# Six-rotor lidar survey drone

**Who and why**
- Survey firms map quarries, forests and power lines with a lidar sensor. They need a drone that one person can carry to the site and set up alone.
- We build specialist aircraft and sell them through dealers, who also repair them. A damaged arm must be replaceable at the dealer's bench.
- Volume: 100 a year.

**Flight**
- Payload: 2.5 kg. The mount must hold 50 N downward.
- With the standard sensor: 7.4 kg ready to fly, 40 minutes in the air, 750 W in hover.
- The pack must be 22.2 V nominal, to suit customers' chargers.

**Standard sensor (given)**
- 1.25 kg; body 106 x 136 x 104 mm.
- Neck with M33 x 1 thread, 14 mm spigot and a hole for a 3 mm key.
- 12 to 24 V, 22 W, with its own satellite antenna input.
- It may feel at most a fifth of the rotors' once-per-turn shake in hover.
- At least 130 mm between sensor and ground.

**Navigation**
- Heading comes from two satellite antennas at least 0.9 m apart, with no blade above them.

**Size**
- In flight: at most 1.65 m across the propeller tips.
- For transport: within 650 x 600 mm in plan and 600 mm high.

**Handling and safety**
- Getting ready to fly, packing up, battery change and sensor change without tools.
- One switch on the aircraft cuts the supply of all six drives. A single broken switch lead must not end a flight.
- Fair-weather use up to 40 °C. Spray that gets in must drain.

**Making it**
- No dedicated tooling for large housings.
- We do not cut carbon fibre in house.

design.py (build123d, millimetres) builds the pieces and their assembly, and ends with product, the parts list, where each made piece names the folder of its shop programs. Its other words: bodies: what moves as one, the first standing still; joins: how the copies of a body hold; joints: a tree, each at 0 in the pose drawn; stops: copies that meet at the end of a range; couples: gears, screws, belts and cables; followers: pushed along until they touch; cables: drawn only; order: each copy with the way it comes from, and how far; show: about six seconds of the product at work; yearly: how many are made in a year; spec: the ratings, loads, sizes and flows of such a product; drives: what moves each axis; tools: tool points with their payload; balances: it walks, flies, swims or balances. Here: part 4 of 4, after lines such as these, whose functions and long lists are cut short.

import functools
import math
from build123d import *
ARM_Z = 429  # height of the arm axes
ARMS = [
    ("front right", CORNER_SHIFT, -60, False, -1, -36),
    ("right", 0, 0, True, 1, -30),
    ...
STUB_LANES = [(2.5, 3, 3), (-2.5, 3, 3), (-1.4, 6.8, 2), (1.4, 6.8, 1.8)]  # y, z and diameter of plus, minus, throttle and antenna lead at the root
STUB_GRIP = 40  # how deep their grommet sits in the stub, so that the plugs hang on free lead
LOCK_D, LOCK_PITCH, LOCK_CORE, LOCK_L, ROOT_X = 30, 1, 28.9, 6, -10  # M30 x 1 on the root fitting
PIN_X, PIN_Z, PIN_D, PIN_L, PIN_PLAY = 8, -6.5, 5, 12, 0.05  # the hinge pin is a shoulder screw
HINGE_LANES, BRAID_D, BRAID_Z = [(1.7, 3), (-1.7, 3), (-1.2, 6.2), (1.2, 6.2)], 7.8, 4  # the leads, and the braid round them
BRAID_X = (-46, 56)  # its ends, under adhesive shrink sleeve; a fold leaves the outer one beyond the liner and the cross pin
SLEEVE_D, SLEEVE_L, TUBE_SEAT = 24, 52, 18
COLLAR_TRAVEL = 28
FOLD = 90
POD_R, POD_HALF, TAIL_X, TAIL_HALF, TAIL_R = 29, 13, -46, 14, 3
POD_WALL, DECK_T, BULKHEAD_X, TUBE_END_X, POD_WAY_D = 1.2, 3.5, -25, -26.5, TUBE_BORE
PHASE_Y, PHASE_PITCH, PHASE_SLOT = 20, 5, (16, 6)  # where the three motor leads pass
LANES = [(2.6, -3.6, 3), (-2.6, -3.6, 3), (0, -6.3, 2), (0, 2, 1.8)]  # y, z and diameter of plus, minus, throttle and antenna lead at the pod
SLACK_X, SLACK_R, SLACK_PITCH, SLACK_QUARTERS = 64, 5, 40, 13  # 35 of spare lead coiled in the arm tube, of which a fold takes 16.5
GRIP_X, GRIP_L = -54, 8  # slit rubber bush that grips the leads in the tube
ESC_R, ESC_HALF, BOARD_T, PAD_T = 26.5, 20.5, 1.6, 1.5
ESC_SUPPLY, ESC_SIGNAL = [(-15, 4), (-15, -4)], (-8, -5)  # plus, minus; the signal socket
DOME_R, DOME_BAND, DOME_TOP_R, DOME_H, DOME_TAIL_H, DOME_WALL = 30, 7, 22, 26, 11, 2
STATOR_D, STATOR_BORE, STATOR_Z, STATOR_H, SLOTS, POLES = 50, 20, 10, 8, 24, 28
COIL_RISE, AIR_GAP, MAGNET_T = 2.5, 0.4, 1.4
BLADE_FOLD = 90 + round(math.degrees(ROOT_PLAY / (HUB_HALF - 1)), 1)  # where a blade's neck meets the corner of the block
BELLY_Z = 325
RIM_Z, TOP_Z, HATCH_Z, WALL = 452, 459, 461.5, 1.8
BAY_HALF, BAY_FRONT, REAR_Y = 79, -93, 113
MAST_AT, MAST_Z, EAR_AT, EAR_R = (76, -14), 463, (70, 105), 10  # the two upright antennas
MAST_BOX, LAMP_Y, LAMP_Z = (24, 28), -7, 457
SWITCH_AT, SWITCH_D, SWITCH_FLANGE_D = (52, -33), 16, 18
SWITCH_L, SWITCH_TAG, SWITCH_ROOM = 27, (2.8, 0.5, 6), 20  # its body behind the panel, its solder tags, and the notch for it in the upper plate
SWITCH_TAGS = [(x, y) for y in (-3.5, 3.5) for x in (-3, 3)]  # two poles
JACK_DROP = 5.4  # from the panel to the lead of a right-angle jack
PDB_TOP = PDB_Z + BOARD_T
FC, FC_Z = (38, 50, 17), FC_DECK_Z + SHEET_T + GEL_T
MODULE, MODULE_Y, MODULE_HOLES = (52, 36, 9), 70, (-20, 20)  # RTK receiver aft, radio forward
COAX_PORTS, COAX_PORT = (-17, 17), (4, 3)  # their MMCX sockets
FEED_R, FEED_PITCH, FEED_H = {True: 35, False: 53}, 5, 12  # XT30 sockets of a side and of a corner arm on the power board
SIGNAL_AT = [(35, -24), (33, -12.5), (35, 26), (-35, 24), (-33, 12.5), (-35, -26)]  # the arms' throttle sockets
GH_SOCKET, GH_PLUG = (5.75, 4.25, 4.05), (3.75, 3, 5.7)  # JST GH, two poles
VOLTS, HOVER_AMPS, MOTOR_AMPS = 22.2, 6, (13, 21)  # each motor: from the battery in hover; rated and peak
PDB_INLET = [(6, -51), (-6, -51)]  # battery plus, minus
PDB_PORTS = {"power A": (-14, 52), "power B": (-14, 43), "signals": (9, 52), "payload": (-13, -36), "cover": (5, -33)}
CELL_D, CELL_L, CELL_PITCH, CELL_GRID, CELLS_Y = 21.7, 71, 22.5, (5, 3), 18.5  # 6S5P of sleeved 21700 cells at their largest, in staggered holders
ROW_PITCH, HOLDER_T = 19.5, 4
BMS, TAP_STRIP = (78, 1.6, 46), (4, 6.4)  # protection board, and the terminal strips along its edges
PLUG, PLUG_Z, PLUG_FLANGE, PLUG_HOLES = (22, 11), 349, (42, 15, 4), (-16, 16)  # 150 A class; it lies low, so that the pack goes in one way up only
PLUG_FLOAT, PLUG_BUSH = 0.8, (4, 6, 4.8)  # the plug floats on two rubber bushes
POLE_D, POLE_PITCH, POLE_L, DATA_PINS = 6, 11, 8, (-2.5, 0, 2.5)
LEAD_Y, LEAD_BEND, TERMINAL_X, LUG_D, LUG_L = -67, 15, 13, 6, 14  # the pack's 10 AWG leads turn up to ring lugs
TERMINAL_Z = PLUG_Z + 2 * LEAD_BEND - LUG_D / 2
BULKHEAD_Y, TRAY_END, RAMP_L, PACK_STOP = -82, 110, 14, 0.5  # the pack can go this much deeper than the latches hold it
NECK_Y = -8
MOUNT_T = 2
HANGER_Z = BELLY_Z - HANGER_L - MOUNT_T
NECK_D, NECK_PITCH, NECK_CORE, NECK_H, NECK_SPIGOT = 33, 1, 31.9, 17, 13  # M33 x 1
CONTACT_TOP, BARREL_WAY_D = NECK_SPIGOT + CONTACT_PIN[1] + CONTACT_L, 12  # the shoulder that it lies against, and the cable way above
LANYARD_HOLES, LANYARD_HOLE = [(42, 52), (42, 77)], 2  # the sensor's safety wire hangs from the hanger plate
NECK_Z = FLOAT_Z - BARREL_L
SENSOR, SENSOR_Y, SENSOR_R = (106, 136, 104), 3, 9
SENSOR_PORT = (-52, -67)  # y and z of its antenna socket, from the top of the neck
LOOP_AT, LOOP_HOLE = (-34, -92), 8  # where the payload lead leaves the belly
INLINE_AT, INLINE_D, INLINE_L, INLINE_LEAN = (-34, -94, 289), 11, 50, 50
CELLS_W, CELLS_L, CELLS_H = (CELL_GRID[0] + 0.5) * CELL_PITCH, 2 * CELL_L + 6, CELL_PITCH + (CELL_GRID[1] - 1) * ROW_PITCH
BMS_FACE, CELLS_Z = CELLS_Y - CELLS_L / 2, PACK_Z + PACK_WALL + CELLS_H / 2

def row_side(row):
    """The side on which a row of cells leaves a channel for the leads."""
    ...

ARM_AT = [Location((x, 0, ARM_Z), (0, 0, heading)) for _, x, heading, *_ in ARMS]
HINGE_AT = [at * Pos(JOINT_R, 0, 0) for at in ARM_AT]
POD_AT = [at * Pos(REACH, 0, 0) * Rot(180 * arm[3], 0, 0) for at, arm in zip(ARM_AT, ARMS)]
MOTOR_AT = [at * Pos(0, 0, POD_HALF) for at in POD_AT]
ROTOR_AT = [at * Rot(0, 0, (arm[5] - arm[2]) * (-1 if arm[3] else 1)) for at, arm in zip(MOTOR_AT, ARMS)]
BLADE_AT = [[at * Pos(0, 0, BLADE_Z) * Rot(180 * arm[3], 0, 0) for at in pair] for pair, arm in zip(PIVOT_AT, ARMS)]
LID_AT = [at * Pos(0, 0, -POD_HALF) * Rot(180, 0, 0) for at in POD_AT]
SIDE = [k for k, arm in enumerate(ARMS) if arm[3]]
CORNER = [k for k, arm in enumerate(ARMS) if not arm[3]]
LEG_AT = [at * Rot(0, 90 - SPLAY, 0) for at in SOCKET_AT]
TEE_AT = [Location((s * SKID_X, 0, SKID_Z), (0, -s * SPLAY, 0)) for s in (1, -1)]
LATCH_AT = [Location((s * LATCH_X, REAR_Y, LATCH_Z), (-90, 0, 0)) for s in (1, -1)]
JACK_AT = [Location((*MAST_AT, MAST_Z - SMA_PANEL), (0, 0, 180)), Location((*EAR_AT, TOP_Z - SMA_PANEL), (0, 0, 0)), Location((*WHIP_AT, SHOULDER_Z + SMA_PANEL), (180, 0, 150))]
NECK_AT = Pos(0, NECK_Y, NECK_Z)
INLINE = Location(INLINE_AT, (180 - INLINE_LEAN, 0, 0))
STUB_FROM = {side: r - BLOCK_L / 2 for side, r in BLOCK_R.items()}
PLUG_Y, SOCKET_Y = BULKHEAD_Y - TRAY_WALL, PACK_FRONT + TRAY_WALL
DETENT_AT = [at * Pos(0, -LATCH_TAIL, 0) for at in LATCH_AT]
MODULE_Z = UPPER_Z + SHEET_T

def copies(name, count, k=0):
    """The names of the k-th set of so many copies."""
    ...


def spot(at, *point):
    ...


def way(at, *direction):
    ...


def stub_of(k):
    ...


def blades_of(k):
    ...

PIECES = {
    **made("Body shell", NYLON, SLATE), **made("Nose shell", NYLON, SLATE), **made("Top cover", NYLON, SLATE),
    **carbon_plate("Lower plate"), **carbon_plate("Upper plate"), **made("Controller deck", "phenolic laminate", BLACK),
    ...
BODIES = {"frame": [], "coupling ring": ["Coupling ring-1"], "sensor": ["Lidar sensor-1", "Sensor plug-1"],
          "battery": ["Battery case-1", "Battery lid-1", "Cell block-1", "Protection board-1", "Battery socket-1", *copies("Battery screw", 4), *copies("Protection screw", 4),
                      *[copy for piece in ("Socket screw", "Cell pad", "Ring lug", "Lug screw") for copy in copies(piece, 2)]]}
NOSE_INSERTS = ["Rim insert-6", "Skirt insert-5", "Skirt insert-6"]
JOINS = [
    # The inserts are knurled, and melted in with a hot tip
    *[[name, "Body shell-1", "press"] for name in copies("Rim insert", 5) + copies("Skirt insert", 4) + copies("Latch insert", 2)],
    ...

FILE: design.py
JOINTS = [{"name": "battery", "type": "slide", "on": "frame", "moves": "battery", "at": [0, REAR_Y, PLUG_Z], "axis": [0, 1, 0], "range": [-PACK_STOP, 200], "comes_out": True,
           "after": {"right latch": 90, "left latch": 90}, "holds_by": ["Battery latch-1", "Battery case-1"]},
          # Eight turns of the ring push the sensor off its thread; it then comes down off its key
          {"name": "coupling ring", "type": "hinge", "on": "frame", "moves": "coupling ring", "at": [0, NECK_Y, NECK_Z], "axis": [0, 0, 1], "holds_by": ["Coupling O-ring-1", "Coupling ring-1"]},
          {"name": "sensor", "type": "slide", "on": "frame", "moves": "sensor", "at": [0, NECK_Y, NECK_Z], "axis": [0, 0, -1], "range": [0, NECK_SPIGOT + 5], "comes_out": True}]
STOPS = [{"joint": "battery", "at": -PACK_STOP, "between": ["Battery case-1", "Battery tray-1"]}, {"joint": "sensor", "at": 0, "between": ["Lidar sensor-1", "Coupling barrel-1"]}]
COUPLES = [{"follows": "sensor", "drive": "coupling ring", "ratio": NECK_PITCH / 360, "between": ["Lidar sensor-1", "Coupling ring-1"]}]
DRIVES, FOLLOWERS = [], []
for n, (name, sense) in enumerate((("right latch", 1), ("left latch", -1)), 1):
    BODIES[name] = [f"Battery latch-{n}"]
    JOINTS.append({"name": name, "type": "hinge", "on": "frame", "moves": name, "at": spot(LATCH_AT[n - 1], 0, 0, 0), "axis": [0, sense, 0], "range": [0, 90],
                   "holds_by": [f"Latch spring-{n}", f"Battery latch-{n}"]})
    STOPS += [{"joint": name, "at": end, "between": [f"Battery latch-{n}", "Body shell-1"]} for end in (0, 90)]
    detent = f"{name} detent"
    BODIES[detent] = [f"Detent ball-{n}"]
    JOINTS.append({"name": detent, "type": "slide", "on": "frame", "moves": detent, "at": spot(DETENT_AT[n - 1], 0, 0, 0), "axis": [0, 1, 0], "range": [-0.85, 0.15]})
    FOLLOWERS.append({"joint": detent, "between": [f"Detent ball-{n}", f"Battery latch-{n}"], "toward": 1})

COLLAR_OFF = COLLAR_TRAVEL * 360 / LOCK_PITCH
ARM_STEPS, PROPELLER_STEPS, PARKED, RELEASED = [], [], {}, {}
for k, (name, _, heading, below, sense, blade_heading) in enumerate(ARMS):
    n, arm, rotor, lock = k + 1, f"{name} arm", f"{name} rotor", f"{name} collar"
    one = lambda *pieces: [f"{piece}-{n}" for piece in pieces]
    out, across, up = way(HINGE_AT[k], 1, 0, 0), way(HINGE_AT[k], 0, 1, 0), way(POD_AT[k], 0, 0, 1)
    inward, back, down = ([-v for v in d] for d in (out, across, up))
    outers, inners, washers, blades = copies("Bearing outer ring", 2, k), copies("Bearing inner ring", 2, k), copies("Hinge washer", 2, k), blades_of(k)
    blade_washers, blade_bushes = copies("Blade washer", 4, k), copies("Blade bush", 2, k)
    under_bell, under_clip = one("Shaft shim", "Preload washer")[::1 if below else -1]
    if below:
        j = SIDE.index(k)
        lid = [f"Antenna dome-{j + 1}", f"GNSS antenna-{j + 1}", *copies("Antenna screw", 3, j), *copies("Dome screw", 3, j)]
        closing = [{"group": f"{name} dome", "steps": [{"put": lid[:1]}, {"put": lid[1:2], "from": down, "travel": 15}, {"put": lid[2:5], "from": up, "travel": 35}]},
                   {"put": [f"@{name} dome"], "from": down, "travel": 35}, {"put": lid[5:], "from": down, "travel": 60}]
    else:
        j = CORNER.index(k)
        lid = [f"Pod cover-{j + 1}", *copies("Pod cover screw", 3, j)]
        closing = [{"put": lid[:1], "from": down, "travel": 35}, {"put": lid[1:], "from": down, "travel": 15}]
    BODIES[arm] = [*one("Arm sleeve", "Hinge pin", "Hinge spring", "Snap ring", "Tube liner", "Arm tube", "Tube pin", "Motor pod", "Thermal pad", "Speed controller"),
                   *one("Motor base", "Stator", "Phase grommet", "Strain relief"), *washers, *outers, *lid,
                   *copies("Controller spacer", 3, k), *copies("Tube screw", 2, k), *copies("Motor screw", 4, k), *copies("Controller screw", 3, k)]
    BODIES[lock] = one("Lock collar")
    BODIES[rotor] = [*one("Motor bell", "Magnet ring", "Motor shaft", "Shaft shim", "Preload washer", "Shaft clip", "Propeller hub", "Hub plate"), *inners,
                     *blade_washers, *[copy for piece in ("Hub screw", "Blade bolt", "Blade nut") for copy in copies(piece, 2, k)]]
    JOINS += [[f"Root block-{n}", stub_of(k), "clamp"], [stub_of(k), f"Root fitting-{n}", "glue"], [*one("Arm tube", "Arm sleeve"), "glue"], [*one("Arm tube", "Motor pod"), "glue"],
              [*one("Stub pin", "Root fitting"), "glue"], [*one("Tube pin", "Arm sleeve"), "glue"], [*one("Snap ring", "Arm sleeve"), "snap"], [*one("Stator", "Motor base"), "glue"], [*one("Magnet ring", "Motor bell"), "glue"],
              [*one("Motor shaft", "Motor bell"), "press"], [*one("Shaft clip", "Motor shaft"), "snap"], [*one("Hinge bush", "Root fitting"), "press"],
              [*one("Tube liner", "Arm tube"), "glue"], [*one("Cable bush", "Root fitting"), "press"], *[[*pair, "glue"] for pair in zip(blade_bushes, blades)],
              # Rubber that is sold over size, drawn as fitted
              [*one("Phase grommet", "Motor base"), "press"], [*one("Strain relief", "Arm tube"), "press"], [f"Stub grommet-{n}", stub_of(k), "press"],
              *[[ring, f"Motor base-{n}", "press"] for ring in outers],
              # Retaining compound locks the inner ring that takes the thrust; the other stays free to slide, so that the wave spring preloads both
              [inners[below], f"Motor shaft-{n}", "glue"]]
    crosswise = (heading + 90 - blade_heading) * sense % 180  # blades across the arm clear the floor and the legs
    JOINTS += [
        {"name": arm, "type": "hinge", "on": "frame", "moves": arm, "at": spot(HINGE_AT[k], PIN_X, 0, PIN_Z), "axis": across, "range": [0, FOLD],
         "after": {f"{lock}.turn": COLLAR_OFF, rotor: crosswise}, "holds_by": one("Lock collar", "Root fitting")},
        # Six turns take the collar off its thread; it then slides to the snap ring, which keeps it on the sleeve
        {"name": lock, "type": "turn-slide", "on": arm, "moves": lock, "at": spot(HINGE_AT[k], 0, 0, 0), "axis": out, "range": {"slide": [0, COLLAR_TRAVEL], "turn": [0, COLLAR_OFF]}},
        {"name": rotor, "type": "hinge", "on": arm, "moves": rotor, "at": spot(MOTOR_AT[k], 0, 0, 0), "axis": [0, 0, sense]},
    ]
    COUPLES.append({"follows": f"{lock}.slide", "drive": f"{lock}.turn", "ratio": LOCK_PITCH / 360, "between": one("Lock collar", "Root fitting")})
    PARKED[rotor], RELEASED[f"{lock}.turn"] = 6 * 360 + crosswise, COLLAR_OFF
    STOPS += [{"joint": arm, "at": end, "between": one("Arm sleeve", "Root fitting")} for end in (0, FOLD)]
    STOPS += [{"joint": f"{lock}.slide", "at": 0, "between": one("Lock collar", "Arm sleeve")}]
    for j, blade in enumerate(blades):
        fold = f"{name} blade {j + 1}"
        BODIES[fold] = [blade, blade_bushes[j]]
        RELEASED[fold] = (heading - blade_heading - sense * crosswise - 180 * j) % 360 - 180  # back along the arm
        JOINTS.append({"name": fold, "type": "hinge", "on": rotor, "moves": fold, "at": spot(BLADE_AT[k][j], 0, 0, 0), "axis": [0, 0, 1], "range": [-BLADE_FOLD, BLADE_FOLD],
                       "holds_by": [blade_washers[2 + j], blade]})
        STOPS += [{"joint": fold, "at": end, "between": [blade, f"Propeller hub-{n}"]} for end in (-BLADE_FOLD, BLADE_FOLD)]
    # 300 rpm/V is 0.032 N m per ampere: 13 A continuous, 21 A peak, 5,500 rpm under load
    DRIVES.append({"joint": rotor, "by": one("Stator", "Magnet ring"), "rated": 0.41, "peak": 0.65, "speed": 33000, "brake": False})
    ARM_STEPS += [
        {"group": f"{name} motor", "steps": [
            {"put": one("Motor base")}, {"put": [outers[0], inners[0]], "from": down, "travel": 12}, {"put": [outers[1], inners[1]], "from": up, "travel": 12},
            {"put": one("Phase grommet"), "from": up, "travel": 28}, {"put": one("Stator"), "from": up, "travel": 20},
            {"group": f"{name} bell", "steps": [{"put": one("Motor bell")}, {"put": one("Magnet ring"), "from": down, "travel": 22},
                                                {"put": one("Motor shaft"), "from": up, "travel": 40}, {"put": [under_bell], "from": down, "travel": 32}]},
            {"put": [f"@{name} bell"], "from": up, "travel": 32}, {"put": [under_clip], "from": down, "travel": 8},
            {"put": one("Shaft clip"), "from": way(ROTOR_AT[k], -1, 0, 0), "travel": 40}]},
        {"group": arm, "steps": [
            {"put": one("Root fitting")}, {"put": one("Collar O-ring"), "from": inward, "travel": 35}, {"put": one("Hinge bush"), "from": across, "travel": 20},
            {"put": one("Cable bush"), "from": out, "travel": 25},
            {"put": [stub_of(k)], "from": inward, "travel": 35}, {"put": one("Stub pin"), "from": across, "travel": 30},
            {"group": f"{name} tube", "steps": [{"put": one("Arm sleeve")}, *[{"put": one(piece), "from": out, "travel": 45} for piece in ("Tube liner", "Arm tube")],
                                                {"put": one("Tube pin"), "from": across, "travel": 30}]},
            {"put": washers[:1], "from": back, "travel": 20}, {"put": [f"@{name} tube"], "from": out, "travel": 20},
            *[{"put": names, "from": across, "travel": 30} for names in (washers[1:], one("Hinge spring"), one("Hinge pin"))],
            {"put": one("Lock collar"), "from": out, "travel": 280}, {"put": one("Snap ring"), "from": out, "travel": 220},
            {"put": one("Stub grommet"), "from": inward, "travel": STUB_GRIP + 15},
            {"put": one("Strain relief"), "from": out, "travel": 35}, {"put": one("Motor pod"), "from": out, "travel": 30},
            {"put": copies("Tube screw", 2, k), "from": down, "travel": 10},
            {"put": [f"@{name} motor"], "from": up, "travel": 15}, {"put": copies("Motor screw", 4, k), "from": down, "travel": 40},
            {"put": one("Thermal pad"), "from": down, "travel": 30}, {"put": copies("Controller spacer", 3, k), "from": down, "travel": 30},
            {"put": one("Speed controller"), "from": down, "travel": 30},
            {"put": copies("Controller screw", 3, k), "from": down, "travel": 35}, *closing]},
        {"put": [f"@{arm}"], "from": out, "travel": 70},
    ]
    bushed = [{"group": f"{name} blade {j + 1}", "steps": [{"put": [blades[j]]}, {"put": [blade_bushes[j]], "from": up, "travel": 10}]} for j in (0, 1)]
    stack = (blade_washers[:2], [f"@{name} blade 1"], [f"@{name} blade 2"], blade_washers[2:], one("Hub plate"), copies("Blade nut", 2, k))
    PROPELLER_STEPS += [
        {"group": f"{name} propeller", "steps": [{"put": one("Propeller hub")}, {"put": copies("Blade bolt", 2, k), "from": down, "travel": 25}, *bushed,
                                                 *[{"put": names, "from": up, "travel": 20} for names in stack]]},
        {"put": [f"@{name} propeller"], "from": up, "travel": 20}, {"put": copies("Hub screw", 2, k), "from": up, "travel": 25}]


def cable(d, finish, *points):
    return {"d": d, "finish": finish, "through": [point for run in points for point in run]}


def run(body, at, *points):
    """Points of a cable with its direction at each, in the coordinates of a place."""
    return [[body, spot(at, *point), way(at, *direction)] for point, direction in points]


def through_arm(k, lane):
    """A lane through the stub's grommet, over the hinge pin and along the arm tube, where it lies in a loose coil: the slack that folding takes up."""
    y, z = HINGE_LANES[lane]
    turns = [math.pi / 2 * (j + 1) for j in range(SLACK_QUARTERS)]
    coil = [((SLACK_X + SLACK_PITCH * a / math.tau, y + SLACK_R * math.sin(a), z - BRAID_Z + SLACK_R * math.cos(a)),
             (SLACK_PITCH / math.tau, SLACK_R * math.cos(a), -SLACK_R * math.sin(a))) for a in turns]
    gripped = [((STUB_FROM[ARMS[k][3]] + x, *STUB_LANES[lane][:2]), X) for x in (0, STUB_GRIP + GRIP_L + 4)]
    return [*run("frame", ARM_AT[k], *gripped), *over_hinge(k, y, z), *run(f"{ARMS[k][0]} arm", HINGE_AT[k], *coil)]


def over_hinge(k, y, z):
    return [*run("frame", HINGE_AT[k], ((BRAID_X[0], y, z), X), ((-2, y, z), X)), *run(f"{ARMS[k][0]} arm", HINGE_AT[k], ((TUBE_SEAT, y, z), X), ((BRAID_X[1], y, z), X))]


def service_loop(x, y, z, r, start, quarters, drop):
    """Spare lead in anticlockwise turns about an upright axis, so that a cover can be lifted off before its plug is pulled."""
    angles = [math.radians(start + 90 * j) for j in range(quarters + 1)]
    return [((x + r * math.cos(a), y + r * math.sin(a), z - drop * j / quarters), (-math.sin(a), math.cos(a), -drop / (quarters * r * math.pi / 2))) for j, a in enumerate(angles)]


def cell_lead(d, finish, row, station, lift):
    """From the front (-1), middle (0) or rear (1) holder of a row of cells, along the row's channel, to the protection board's terminal strip."""
    s, z = row_side(row), CELLS_Z + (row - 1) * ROW_PITCH + lift
    edge, bend, y = CELLS_W / 2 - CELL_PITCH / 2, 3 * d + 0.2, CELLS_Y + station * (CELLS_L - HOLDER_T) / 2
    along = [((s * edge, y, z), (s, 0, 0)), ((s * (edge + bend), y - bend, z), NY)] if station >= 0 else []
    x = edge + bend if along else edge - 2
    return cable(d, finish, run("battery", HERE, *along, ((s * x, BMS_FACE, z), NY), *[((s * end, BMS_FACE - bend, z), (-s, 0, 0)) for end in (x - bend, BMS[0] / 2)]))


# Supply rails
#   Battery 22.2 V (25.2 V full), 34 A in hover, 126 A peak: cell block, two sleeved copper straps 12 x 1, protection board with its fuse, ring lugs, socket, plug,
#     two 10 AWG leads, power board. It feeds six speed controllers by a power switch, a 30 A fuse, an XT30 plug and a 16 AWG pair each; each drives its motor's
#     three phases, without sensors, and holds its current to 13 A, 21 A peak, by a shunt. At the controller the leads are soldered, under the pod's cover.
#   5 V, twice 2 A, from the power board, each by a lead of its own to one of the flight controller's two power inputs. Either alone carries the 1.5 A of
#     flight controller, RTK receiver and radio.
#   13.4 V 2 A, fused at 3 A, from the power board: payload lead, inline plug, contact block, lidar sensor, which takes 12 to 24 V.
# Signals
#   Seven taps and a thermistor join the cell groups to the protection board, which reports to the flight controller through the battery plug's data pins.
#   The flight controller's six throttle lines cross the power board through a resistor each, and go down each arm as a twisted pair.
#   The arming switch is the stop button. Closed, it turns the six power switches on; open, unplugged or cut off, it leaves all six drives without supply.
#     Its two poles close two loops that are fed from the battery and need neither a 5 V rail nor software, and either keeps the drives on, so that one broken lead
#     does not end a flight. The flight controller can only read the loops, and does not start while they differ. In flight the stop comes by radio.
#     Switch and lamp share one plug.
#   A CAN pair in the payload lead starts, stops and watches the sensor.
#   The two GNSS antennas on the side pods reach the RTK receiver by coaxial leads through the arms; the front top antenna and the whip serve the radio;
#   the rear top antenna feeds the lidar's own receiver by the outside lead.
X, Y, Z, NX, NY, NZ = (1, 0, 0), (0, 1, 0), (0, 0, 1), (-1, 0, 0), (0, -1, 0), (0, 0, -1)
HERE, ON_BOARD, ESC_FACE = Location(), PDB_TOP - ARM_Z, POD_HALF - DECK_T - PAD_T - BOARD_T
FC_PORT, MODULE_PORT, MODULE_FACE = FC_Z + FC[2] / 2, MODULE_Z + MODULE[2] / 2, MODULE_Y - MODULE[1] / 2
COAX_Y = MODULE_FACE - COAX_PORT[1]
RED, DARK, GREY, COAX = "red rubber", "black rubber", "grey rubber", "brown rubber"
CABLES = []
for k, (name, _, _, below, _, _) in enumerate(ARMS):
    arm, feed = f"{name} arm", FEED_R[below]
    into_pod = lambda lane, x: [((along, *LANES[lane][:2]), X) for along in (GRIP_X - 4, x)]
    for lane, (finish, (x, y)) in enumerate(zip((RED, DARK), ESC_SUPPLY)):
        across, high, _ = STUB_LANES[lane]
        plugged = [((feed, across, ON_BOARD + FEED_H), Z), ((feed + high - ON_BOARD - FEED_H, across, high), X)]
        CABLES.append(cable(3, finish, run("frame", ARM_AT[k], *plugged), through_arm(k, lane),
                            run(arm, POD_AT[k], *into_pod(lane, x - 10.5), ((x, y, ESC_FACE), Z))))
    CABLES.append(cable(2, GREY, run("frame", HERE, *[((*SIGNAL_AT[k], PDB_TOP + z), Z) for z in (GH_PLUG[2] + 1, FEED_H + 4)]), through_arm(k, 2),
                        run(arm, POD_AT[k], *into_pod(2, ESC_SIGNAL[0] - 12), ((*ESC_SIGNAL, ESC_FACE), Z))))
    CABLES += [cable(3, DARK, run(arm, POD_AT[k], ((x, PHASE_Y, ESC_FACE + BOARD_T), Z), ((x, PHASE_Y, POD_HALF + STATOR_Z - COIL_RISE), Z))) for x in (-PHASE_PITCH, 0, PHASE_PITCH)]
    # Braided sleeving, fast to the leads at both ends, takes the rub of bush and liner, and pushes the leads back into the tube.
    # The harness is drawn in from the root, bare ends first.
    CABLES.append(cable(BRAID_D, "black fabric", over_hinge(k, 0, BRAID_Z)))
    if below:
        s = math.copysign(1, way(ARM_AT[k], *X)[0])
        CABLES.append(cable(1.8, COAX, run("frame", HERE, ((s * COAX_PORTS[1], COAX_Y, MODULE_PORT), NY), ((s * 22, 36, 444), (s * 0.5, -1, -0.7)), ((s * 34, 16, 438), (s * 0.4, -1, -0.2))),
                            through_arm(k, 3), run(arm, POD_AT[k], *into_pod(3, -26), ((-16, 6, -6.5), (1, 0.9, -1))),
                            run(arm, LID_AT[k], *service_loop(0, 0, 0, 14, 270, 8, -9), ((7, -5, 11), (-0.2, 1, 0.4)), ((0, 0, DOME_H - 5), Z))))
for (x, y), finish in zip(PDB_INLET, (RED, DARK)):
    s = math.copysign(1, x)
    pole, turn = s * POLE_PITCH / 2, s * (TERMINAL_X + LUG_L)
    CABLES += [cable(5, finish, run("frame", HERE, ((pole, PLUG_Y - PLUG_BUSH[2], PLUG_Z), NY), ((pole, -106, PLUG_Z), NY), ((pole, -124, 367), Z), ((x, -124, 412), Z), ((x, -106, 430), Y),
                                    ((x, y - 20, 430), Y), ((x, y, PDB_TOP), NZ))),
               cable(5, finish, run("battery", HERE, ((s * PLUG[0] / 2, LEAD_Y, PLUG_Z), (s, 0, 0)), ((turn, LEAD_Y, PLUG_Z), (s, 0, 0)),
                                    ((turn + s * LEAD_BEND, LEAD_Y, PLUG_Z + LEAD_BEND), Z), ((turn, LEAD_Y, PLUG_Z + 2 * LEAD_BEND), (-s, 0, 0))))]
# The groups are in series from the front of the top row to the rear of the bottom row
TAPS = [(2, -1), (2, 0), (2, 1), (1, 0), (1, -1), (0, 0), (0, 1)]
CABLES += [cell_lead(2, DARK, *TAPS[0], -4), cell_lead(2, RED, *TAPS[-1], 5), cell_lead(1.2, GREY, 1, 0, 4), *[cell_lead(1, "white rubber", row, station, 1.5 * station) for row, station in TAPS]]
JACK_LEAD = [run("frame", at, ((6, 0, -JACK_DROP), X)) for at in JACK_AT]

to_cover_socket = lambda pole: run("frame", HERE, *service_loop(13, -39, 439 + 1.1 * pole, 7, 90, 8, 16), ((PDB_PORTS["cover"][0] + 1.25 * (2.5 - pole), PDB_PORTS["cover"][1], PDB_TOP), NZ))
CABLES += [
    cable(1.6, GREY, run("battery", HERE, ((0, LEAD_Y, PLUG_Z + PLUG[1] / 2), Z), ((0, -74, TERMINAL_Z + 4), Z), ((0, -69, TERMINAL_Z + 9), Y),
                         *[((0, -64, TERMINAL_Z + z), NZ) for z in (4, 0)])),
    cable(1.6, GREY, run("frame", HERE, ((0, PLUG_Y - PLUG_BUSH[2], PLUG_Z), NY), ((0, -106, PLUG_Z), NY), ((0, -124, 367), Z), ((0, -124, 412), Z), ((0, -106, 430), Y), ((0, -66, 432), Y),
                         ((-10, -34, FC_PORT), Y), ((-10, 2 - FC[1] / 2, FC_PORT), Y))),
    *[cable(3, GREY, run("frame", HERE, ((port, FC[1] / 2 - 2, FC_PORT), Y), (((port + x) / 2, y - 5, 432), (0, 0.3, -1)), ((x, y, PDB_TOP), NZ)))
      for port, (x, y) in ((-8, PDB_PORTS["power A"]), (-12, PDB_PORTS["power B"]), (10, PDB_PORTS["signals"]))],
    *[cable(d, finish, run("frame", HERE, ((x, s * (FC[1] / 2 - 2), FC_PORT), (0, s, 0)), ((x, s * (MODULE_FACE + 2), MODULE_PORT), (0, s, 0))))
      for s in (1, -1) for x, d, finish in ((-2.6, 1.2, RED), (-1.2, 1.2, DARK), (1.5, 2, GREY))],
    cable(1.8, COAX, JACK_LEAD[0], run("frame", HERE, *service_loop(35, -20, 455, 8, 90, 9, 9), ((18, -33, 452), NX), ((-6, -35, 453), NX), ((COAX_PORTS[0], -COAX_Y, MODULE_PORT), NY))),
    cable(1.8, COAX, JACK_LEAD[2], run("frame", HERE, ((77, -13, 415.4), (-0.4, -1, 0)), ((62, -25, 417), (-1, -0.4, 0.1)), ((42, -34, 420), (-1, -0.3, 0.4)), ((24, -36, 443), (-0.6, -0.2, 1)),
                                       ((COAX_PORTS[1], -COAX_Y, MODULE_PORT), NY))),
    *[cable(1, finish, run("frame", Pos(*SWITCH_AT, TOP_Z - SWITCH_L - SWITCH_TAG[2]), ((x, y, 0), NZ), ((x - 4 - x / 6, y, -4 - x / 6), NX)), to_cover_socket(pole))
      for pole, ((x, y), finish) in enumerate(zip(SWITCH_TAGS, (RED, DARK) * 2))],
    *[cable(1, finish, run("frame", HERE, ((MAST_AT[0] + MAST_BOX[0] / 2 - 3, LAMP_Y + y, LAMP_Z), NX), ((62, LAMP_Y + y, 452), NX), ((40 - y, -21, 449), (-1, -1, -0.2))), to_cover_socket(pole))
      for pole, y, finish in ((4, 1, RED), (5, -1, DARK))],
    cable(3.2, DARK, run("frame", HERE, ((*PDB_PORTS["payload"], PDB_TOP), Z), ((-17, -56, 426), (-0.2, -1, 0)), ((-25, -96, 423), (-0.2, -1, -0.2)), ((-32, -115, 402), NZ), ((-35, -103, 362), (0, 0.45, -1)),
                         ((*LOOP_AT, BELLY_Z + 6), NZ), ((*LOOP_AT, BELLY_Z - 6), NZ), ((-34, -88, 302), NZ)), run("frame", INLINE, ((0, 0, 0), Z))),
    cable(3.2, DARK, run("frame", INLINE, ((0, 0, INLINE_L), Z)),
          run("frame", HERE, ((-34, -156, 268), (0, -0.3, 1)), ((-34, -140, 296), (0, 1, 0.8)), ((-27, -102, 313), (0.25, 1, 0.3)), ((-14, -64, 320), (0.3, 1, 0)), ((0, NECK_Y - 12, 320), Y),
              ((0, NECK_Y, 308), NZ), ((0, NECK_Y, NECK_Z + CONTACT_TOP), NZ))),
    cable(2.5, DARK, JACK_LEAD[1], run("frame", HERE, ((86, 103, 440), (0, -0.2, -1)), ((84, 97, 400), (0, -0.17, -1)), ((84, 84, 332), (0, -0.2, -1)), ((82, 72, 281), (0, -0.4, -1)),
                                       ((79, 38, 240), (0, -1, -0.8)), ((83, -2, 211), (0.3, -1, -0.5)), ((100, -46, 201), (0.1, -1, 0))),
          run("sensor", NECK_AT, ((SENSOR[0] / 2 + 34, *SENSOR_PORT), NX))),
    # The sensor's safety wire, unhooked
    cable(0.8, "stainless steel", run("frame", HERE, ((*LANYARD_HOLES[0], HANGER_Z + MOUNT_T), NZ), ((44, 59, 276), (0, 0.8, -1)), ((45, 80, 262), Y), ((45, 99, 273), Z),
                                      ((43, 86, 284), (0, -1, 0.3)), ((*LANYARD_HOLES[1], HANGER_Z + MOUNT_T), Z))),
]


def put(names, direction=None, travel=20):
    names = [names] if isinstance(names, str) else names
    return {"put": names, "from": list(direction), "travel": travel} if direction else {"put": names}


def group(name, *steps):
    return {"group": name, "steps": list(steps)}


LEG_STEPS = [put("Leg tie-1", X, 160)]
for k in (0, 1):
    n, along, side = k + 1, way(LEG_AT[k], *X), way(TEE_AT[k], *X)
    caps, washers, other_side = copies("Skid cap", 2, k), copies("Tee washer", 4, k), [-v for v in side]
    LEG_STEPS += [
        put(f"Leg-{n}", along, 50), put(f"Leg bolt-{n}", Y, 45), put(f"Leg nut-{n}", NY, 12),
        group(f"skid {n}", put(f"Skid tee-{n}"), put(f"Skid-{n}", Y, 200), put(caps[0], Y, 45), put(caps[1], NY, 45)), put(f"@skid {n}", along, 45),
        put(f"Tee pin-{n}", side, 35), put(washers[:2], side), put(copies("Tee screw", 2, k), side, 30), put(washers[2:], other_side), put(copies("Tee nut", 2, k), other_side)]
ORDER = [
    put("Lower plate-1"), put(copies("Root block", 6), Z), put(copies("Lower block screw", 24), NZ), put(copies("Battery pad", 2), NZ),
    group("power board", put("Power board-1"), put(copies("Feed socket", 6) + copies("Throttle socket", 6), Z)),
    put(copies("Board spacer", 4), Z, 50), put("@power board", Z, 50), put(copies("Board screw", 4), NZ, 25), put(copies("Deck post", 4), Z, 50),
    put(copies("Frame brace", 3), NZ), put(copies("Upper post screw", 6), Z, 60),
    group("radio deck", put("Upper plate-1"), put(["RTK receiver-1", "Radio-1"], Z), put(copies("Module screw", 4), NZ)),
    put("@radio deck", Z, 30), put(copies("Upper block screw", 24), Z),
    group("belly", put("Belly plate-1"), put(copies("Leg socket", 2), NZ), put(copies("Leg screw", 8), Z), put("Grommet-1", Z, 10),
          group("tray", put("Battery tray-1"), put(copies("Foot insert", 2), NZ, 10), put(copies("Plug insert", 2), NY), put(copies("Battery buffer", 2), Y),
                put("Battery plug-1", NY, 30), put(copies("Plug bush", 2), NY), put(copies("Plug screw", 2), NY)),
          put("@tray", Z), put(copies("Tray sleeve", 4), Z), put(copies("Hanger post", 4), NZ), put(copies("Tray screw", 4), Z, 30), put(copies("Foot screw", 2), NZ)),
    put("@belly", NZ, 60), put(copies("Lower post screw", 6), NZ),
    group("shell", put("Body shell-1"), put(copies("Rim insert", 5), Z, 10), put(copies("Skirt insert", 4), NZ, 10), put(copies("Latch insert", 2), Y, 10),
          *[put([f"Detent plunger-{n}", f"Detent ball-{n}"], Y, 12) for n in (1, 2)],
          {"put": ["Antenna jack-3"], "path": [[0, 0, 13], [-45, 0, 0], [0, 0, 50]]}, put("Jack nut-3", NZ, 15)),
    group("nose", put("Nose shell-1"), put(NOSE_INSERTS[:1], Z, 10), put(NOSE_INSERTS[1:], NZ, 10)),
    put("@shell", Z, 140), put("@nose", NY, 70), put(copies("Skirt screw", 6), NZ),
    *ARM_STEPS, put(copies("Stub screw", 6), Z), put(copies("Clamp screw", 6), Z, 30),
    # The arms are plugged in through the open upper plate; the flight controller goes in last
    put(copies("Feed plug", 6) + copies("Throttle plug", 6), Z, 50),
    put("Controller deck-1", Z, 30), put(copies("Deck screw", 4), Z, 30), put(copies("Gel pad", 4), Z, 30), put("Flight controller-1", Z, 30),
    group("cover", put("Top cover-1"), {"put": ["Status lamp-1"], "path": [[-6, 0, 0], [0, 0, -15]]},
          put(copies("Antenna jack", 2), NZ), put(copies("Jack nut", 2), Z), put("Arming switch-1", Z, 40), put("Switch nut-1", NZ, 40)),
    put("@cover", Z, 45), put(copies("Cover screw", 6), Z), put(copies("Top antenna", 2), Z),
    group("mount", put("Hanger plate-1"), put(copies("Damper", 4), Z), put(copies("Lower damper screw", 4), NZ), put("Isolator plate-1", Z), put(copies("Upper damper screw", 4), Z),
          group("coupling", put("Coupling barrel-1"), put("Coupling key-1", NZ, 12), put("Coupling O-ring-1", Z, 40), put("Coupling ring-1", Z, 55),
                put("Coupling clip-1", Z, 35), put("Contact block-1", NZ, 40), put("Contact screw-1", X, 15)),
          put("@coupling", NZ, 30), put(copies("Barrel screw", 4), Z)),
    put("@mount", NZ, 50), put(copies("Hanger screw", 4), NZ),
    *LEG_STEPS, *PROPELLER_STEPS,
    group("battery", put("Battery case-1"), {"put": ["Battery socket-1"], "path": [[0, 16, 0], [0, 0, 50]]}, put(copies("Socket screw", 2), NY),
          group("cells", put("Cell block-1"), put("Protection board-1", NY), put(copies("Protection screw", 4), NY), put(copies("Cell pad", 2), Z)), put("@cells", Z, 75),
          put(copies("Ring lug", 2), Z, 30), put(copies("Lug screw", 2), Z, 30), put("Battery lid-1", Z), put(copies("Battery screw", 4), Z)),
    put("@battery", Y, 215), put(copies("Battery latch", 2), Y), put(copies("Latch spring", 2), Y), put(copies("Latch screw", 2), Y),
    put("Payload plug-1", NY, 60), put("Lidar sensor-1", NZ, 25), put("Sensor plug-1", X, 10), put("Whip antenna-1", NZ, 12),
]
SHOW = [{"move": dict.fromkeys(PARKED, 180), "seconds": 0.8}, {"move": PARKED, "seconds": 3, "steady": True},
        {"move": RELEASED, "seconds": 1}, {"move": {f"{arm[0]} arm": FOLD for arm in ARMS}, "seconds": 1.5}]

product = {
    "name": "LiCopter six-rotor lidar survey drone",
    "yearly": 100,
    "pieces": PIECES,
    "bodies": BODIES,
    "joins": JOINS,
    "joints": JOINTS,
    "stops": STOPS,
    "couples": COUPLES,
    "followers": FOLLOWERS,
    "drives": DRIVES,
    "tools": [{"on": "Coupling barrel-1", "at": [0, NECK_Y, NECK_Z], "payload_kg": 2.5}],
    "balances": True,
    "cables": CABLES,
    "order": ORDER,
    "show": SHOW,
    "spec": {"grams": 7400, "volts": VOLTS, "watts": 750, "run_hours": 0.67,
             "loads": [{"on": f"Motor pod-{k + 1}", "newtons": 28, "way": [0, 0, 1], "at": spot(POD_AT[k], 0, 0, 0)} for k in (0, 1)]
             + [{"on": "Coupling barrel-1", "newtons": 50, "way": [0, 0, -1]}]},
}
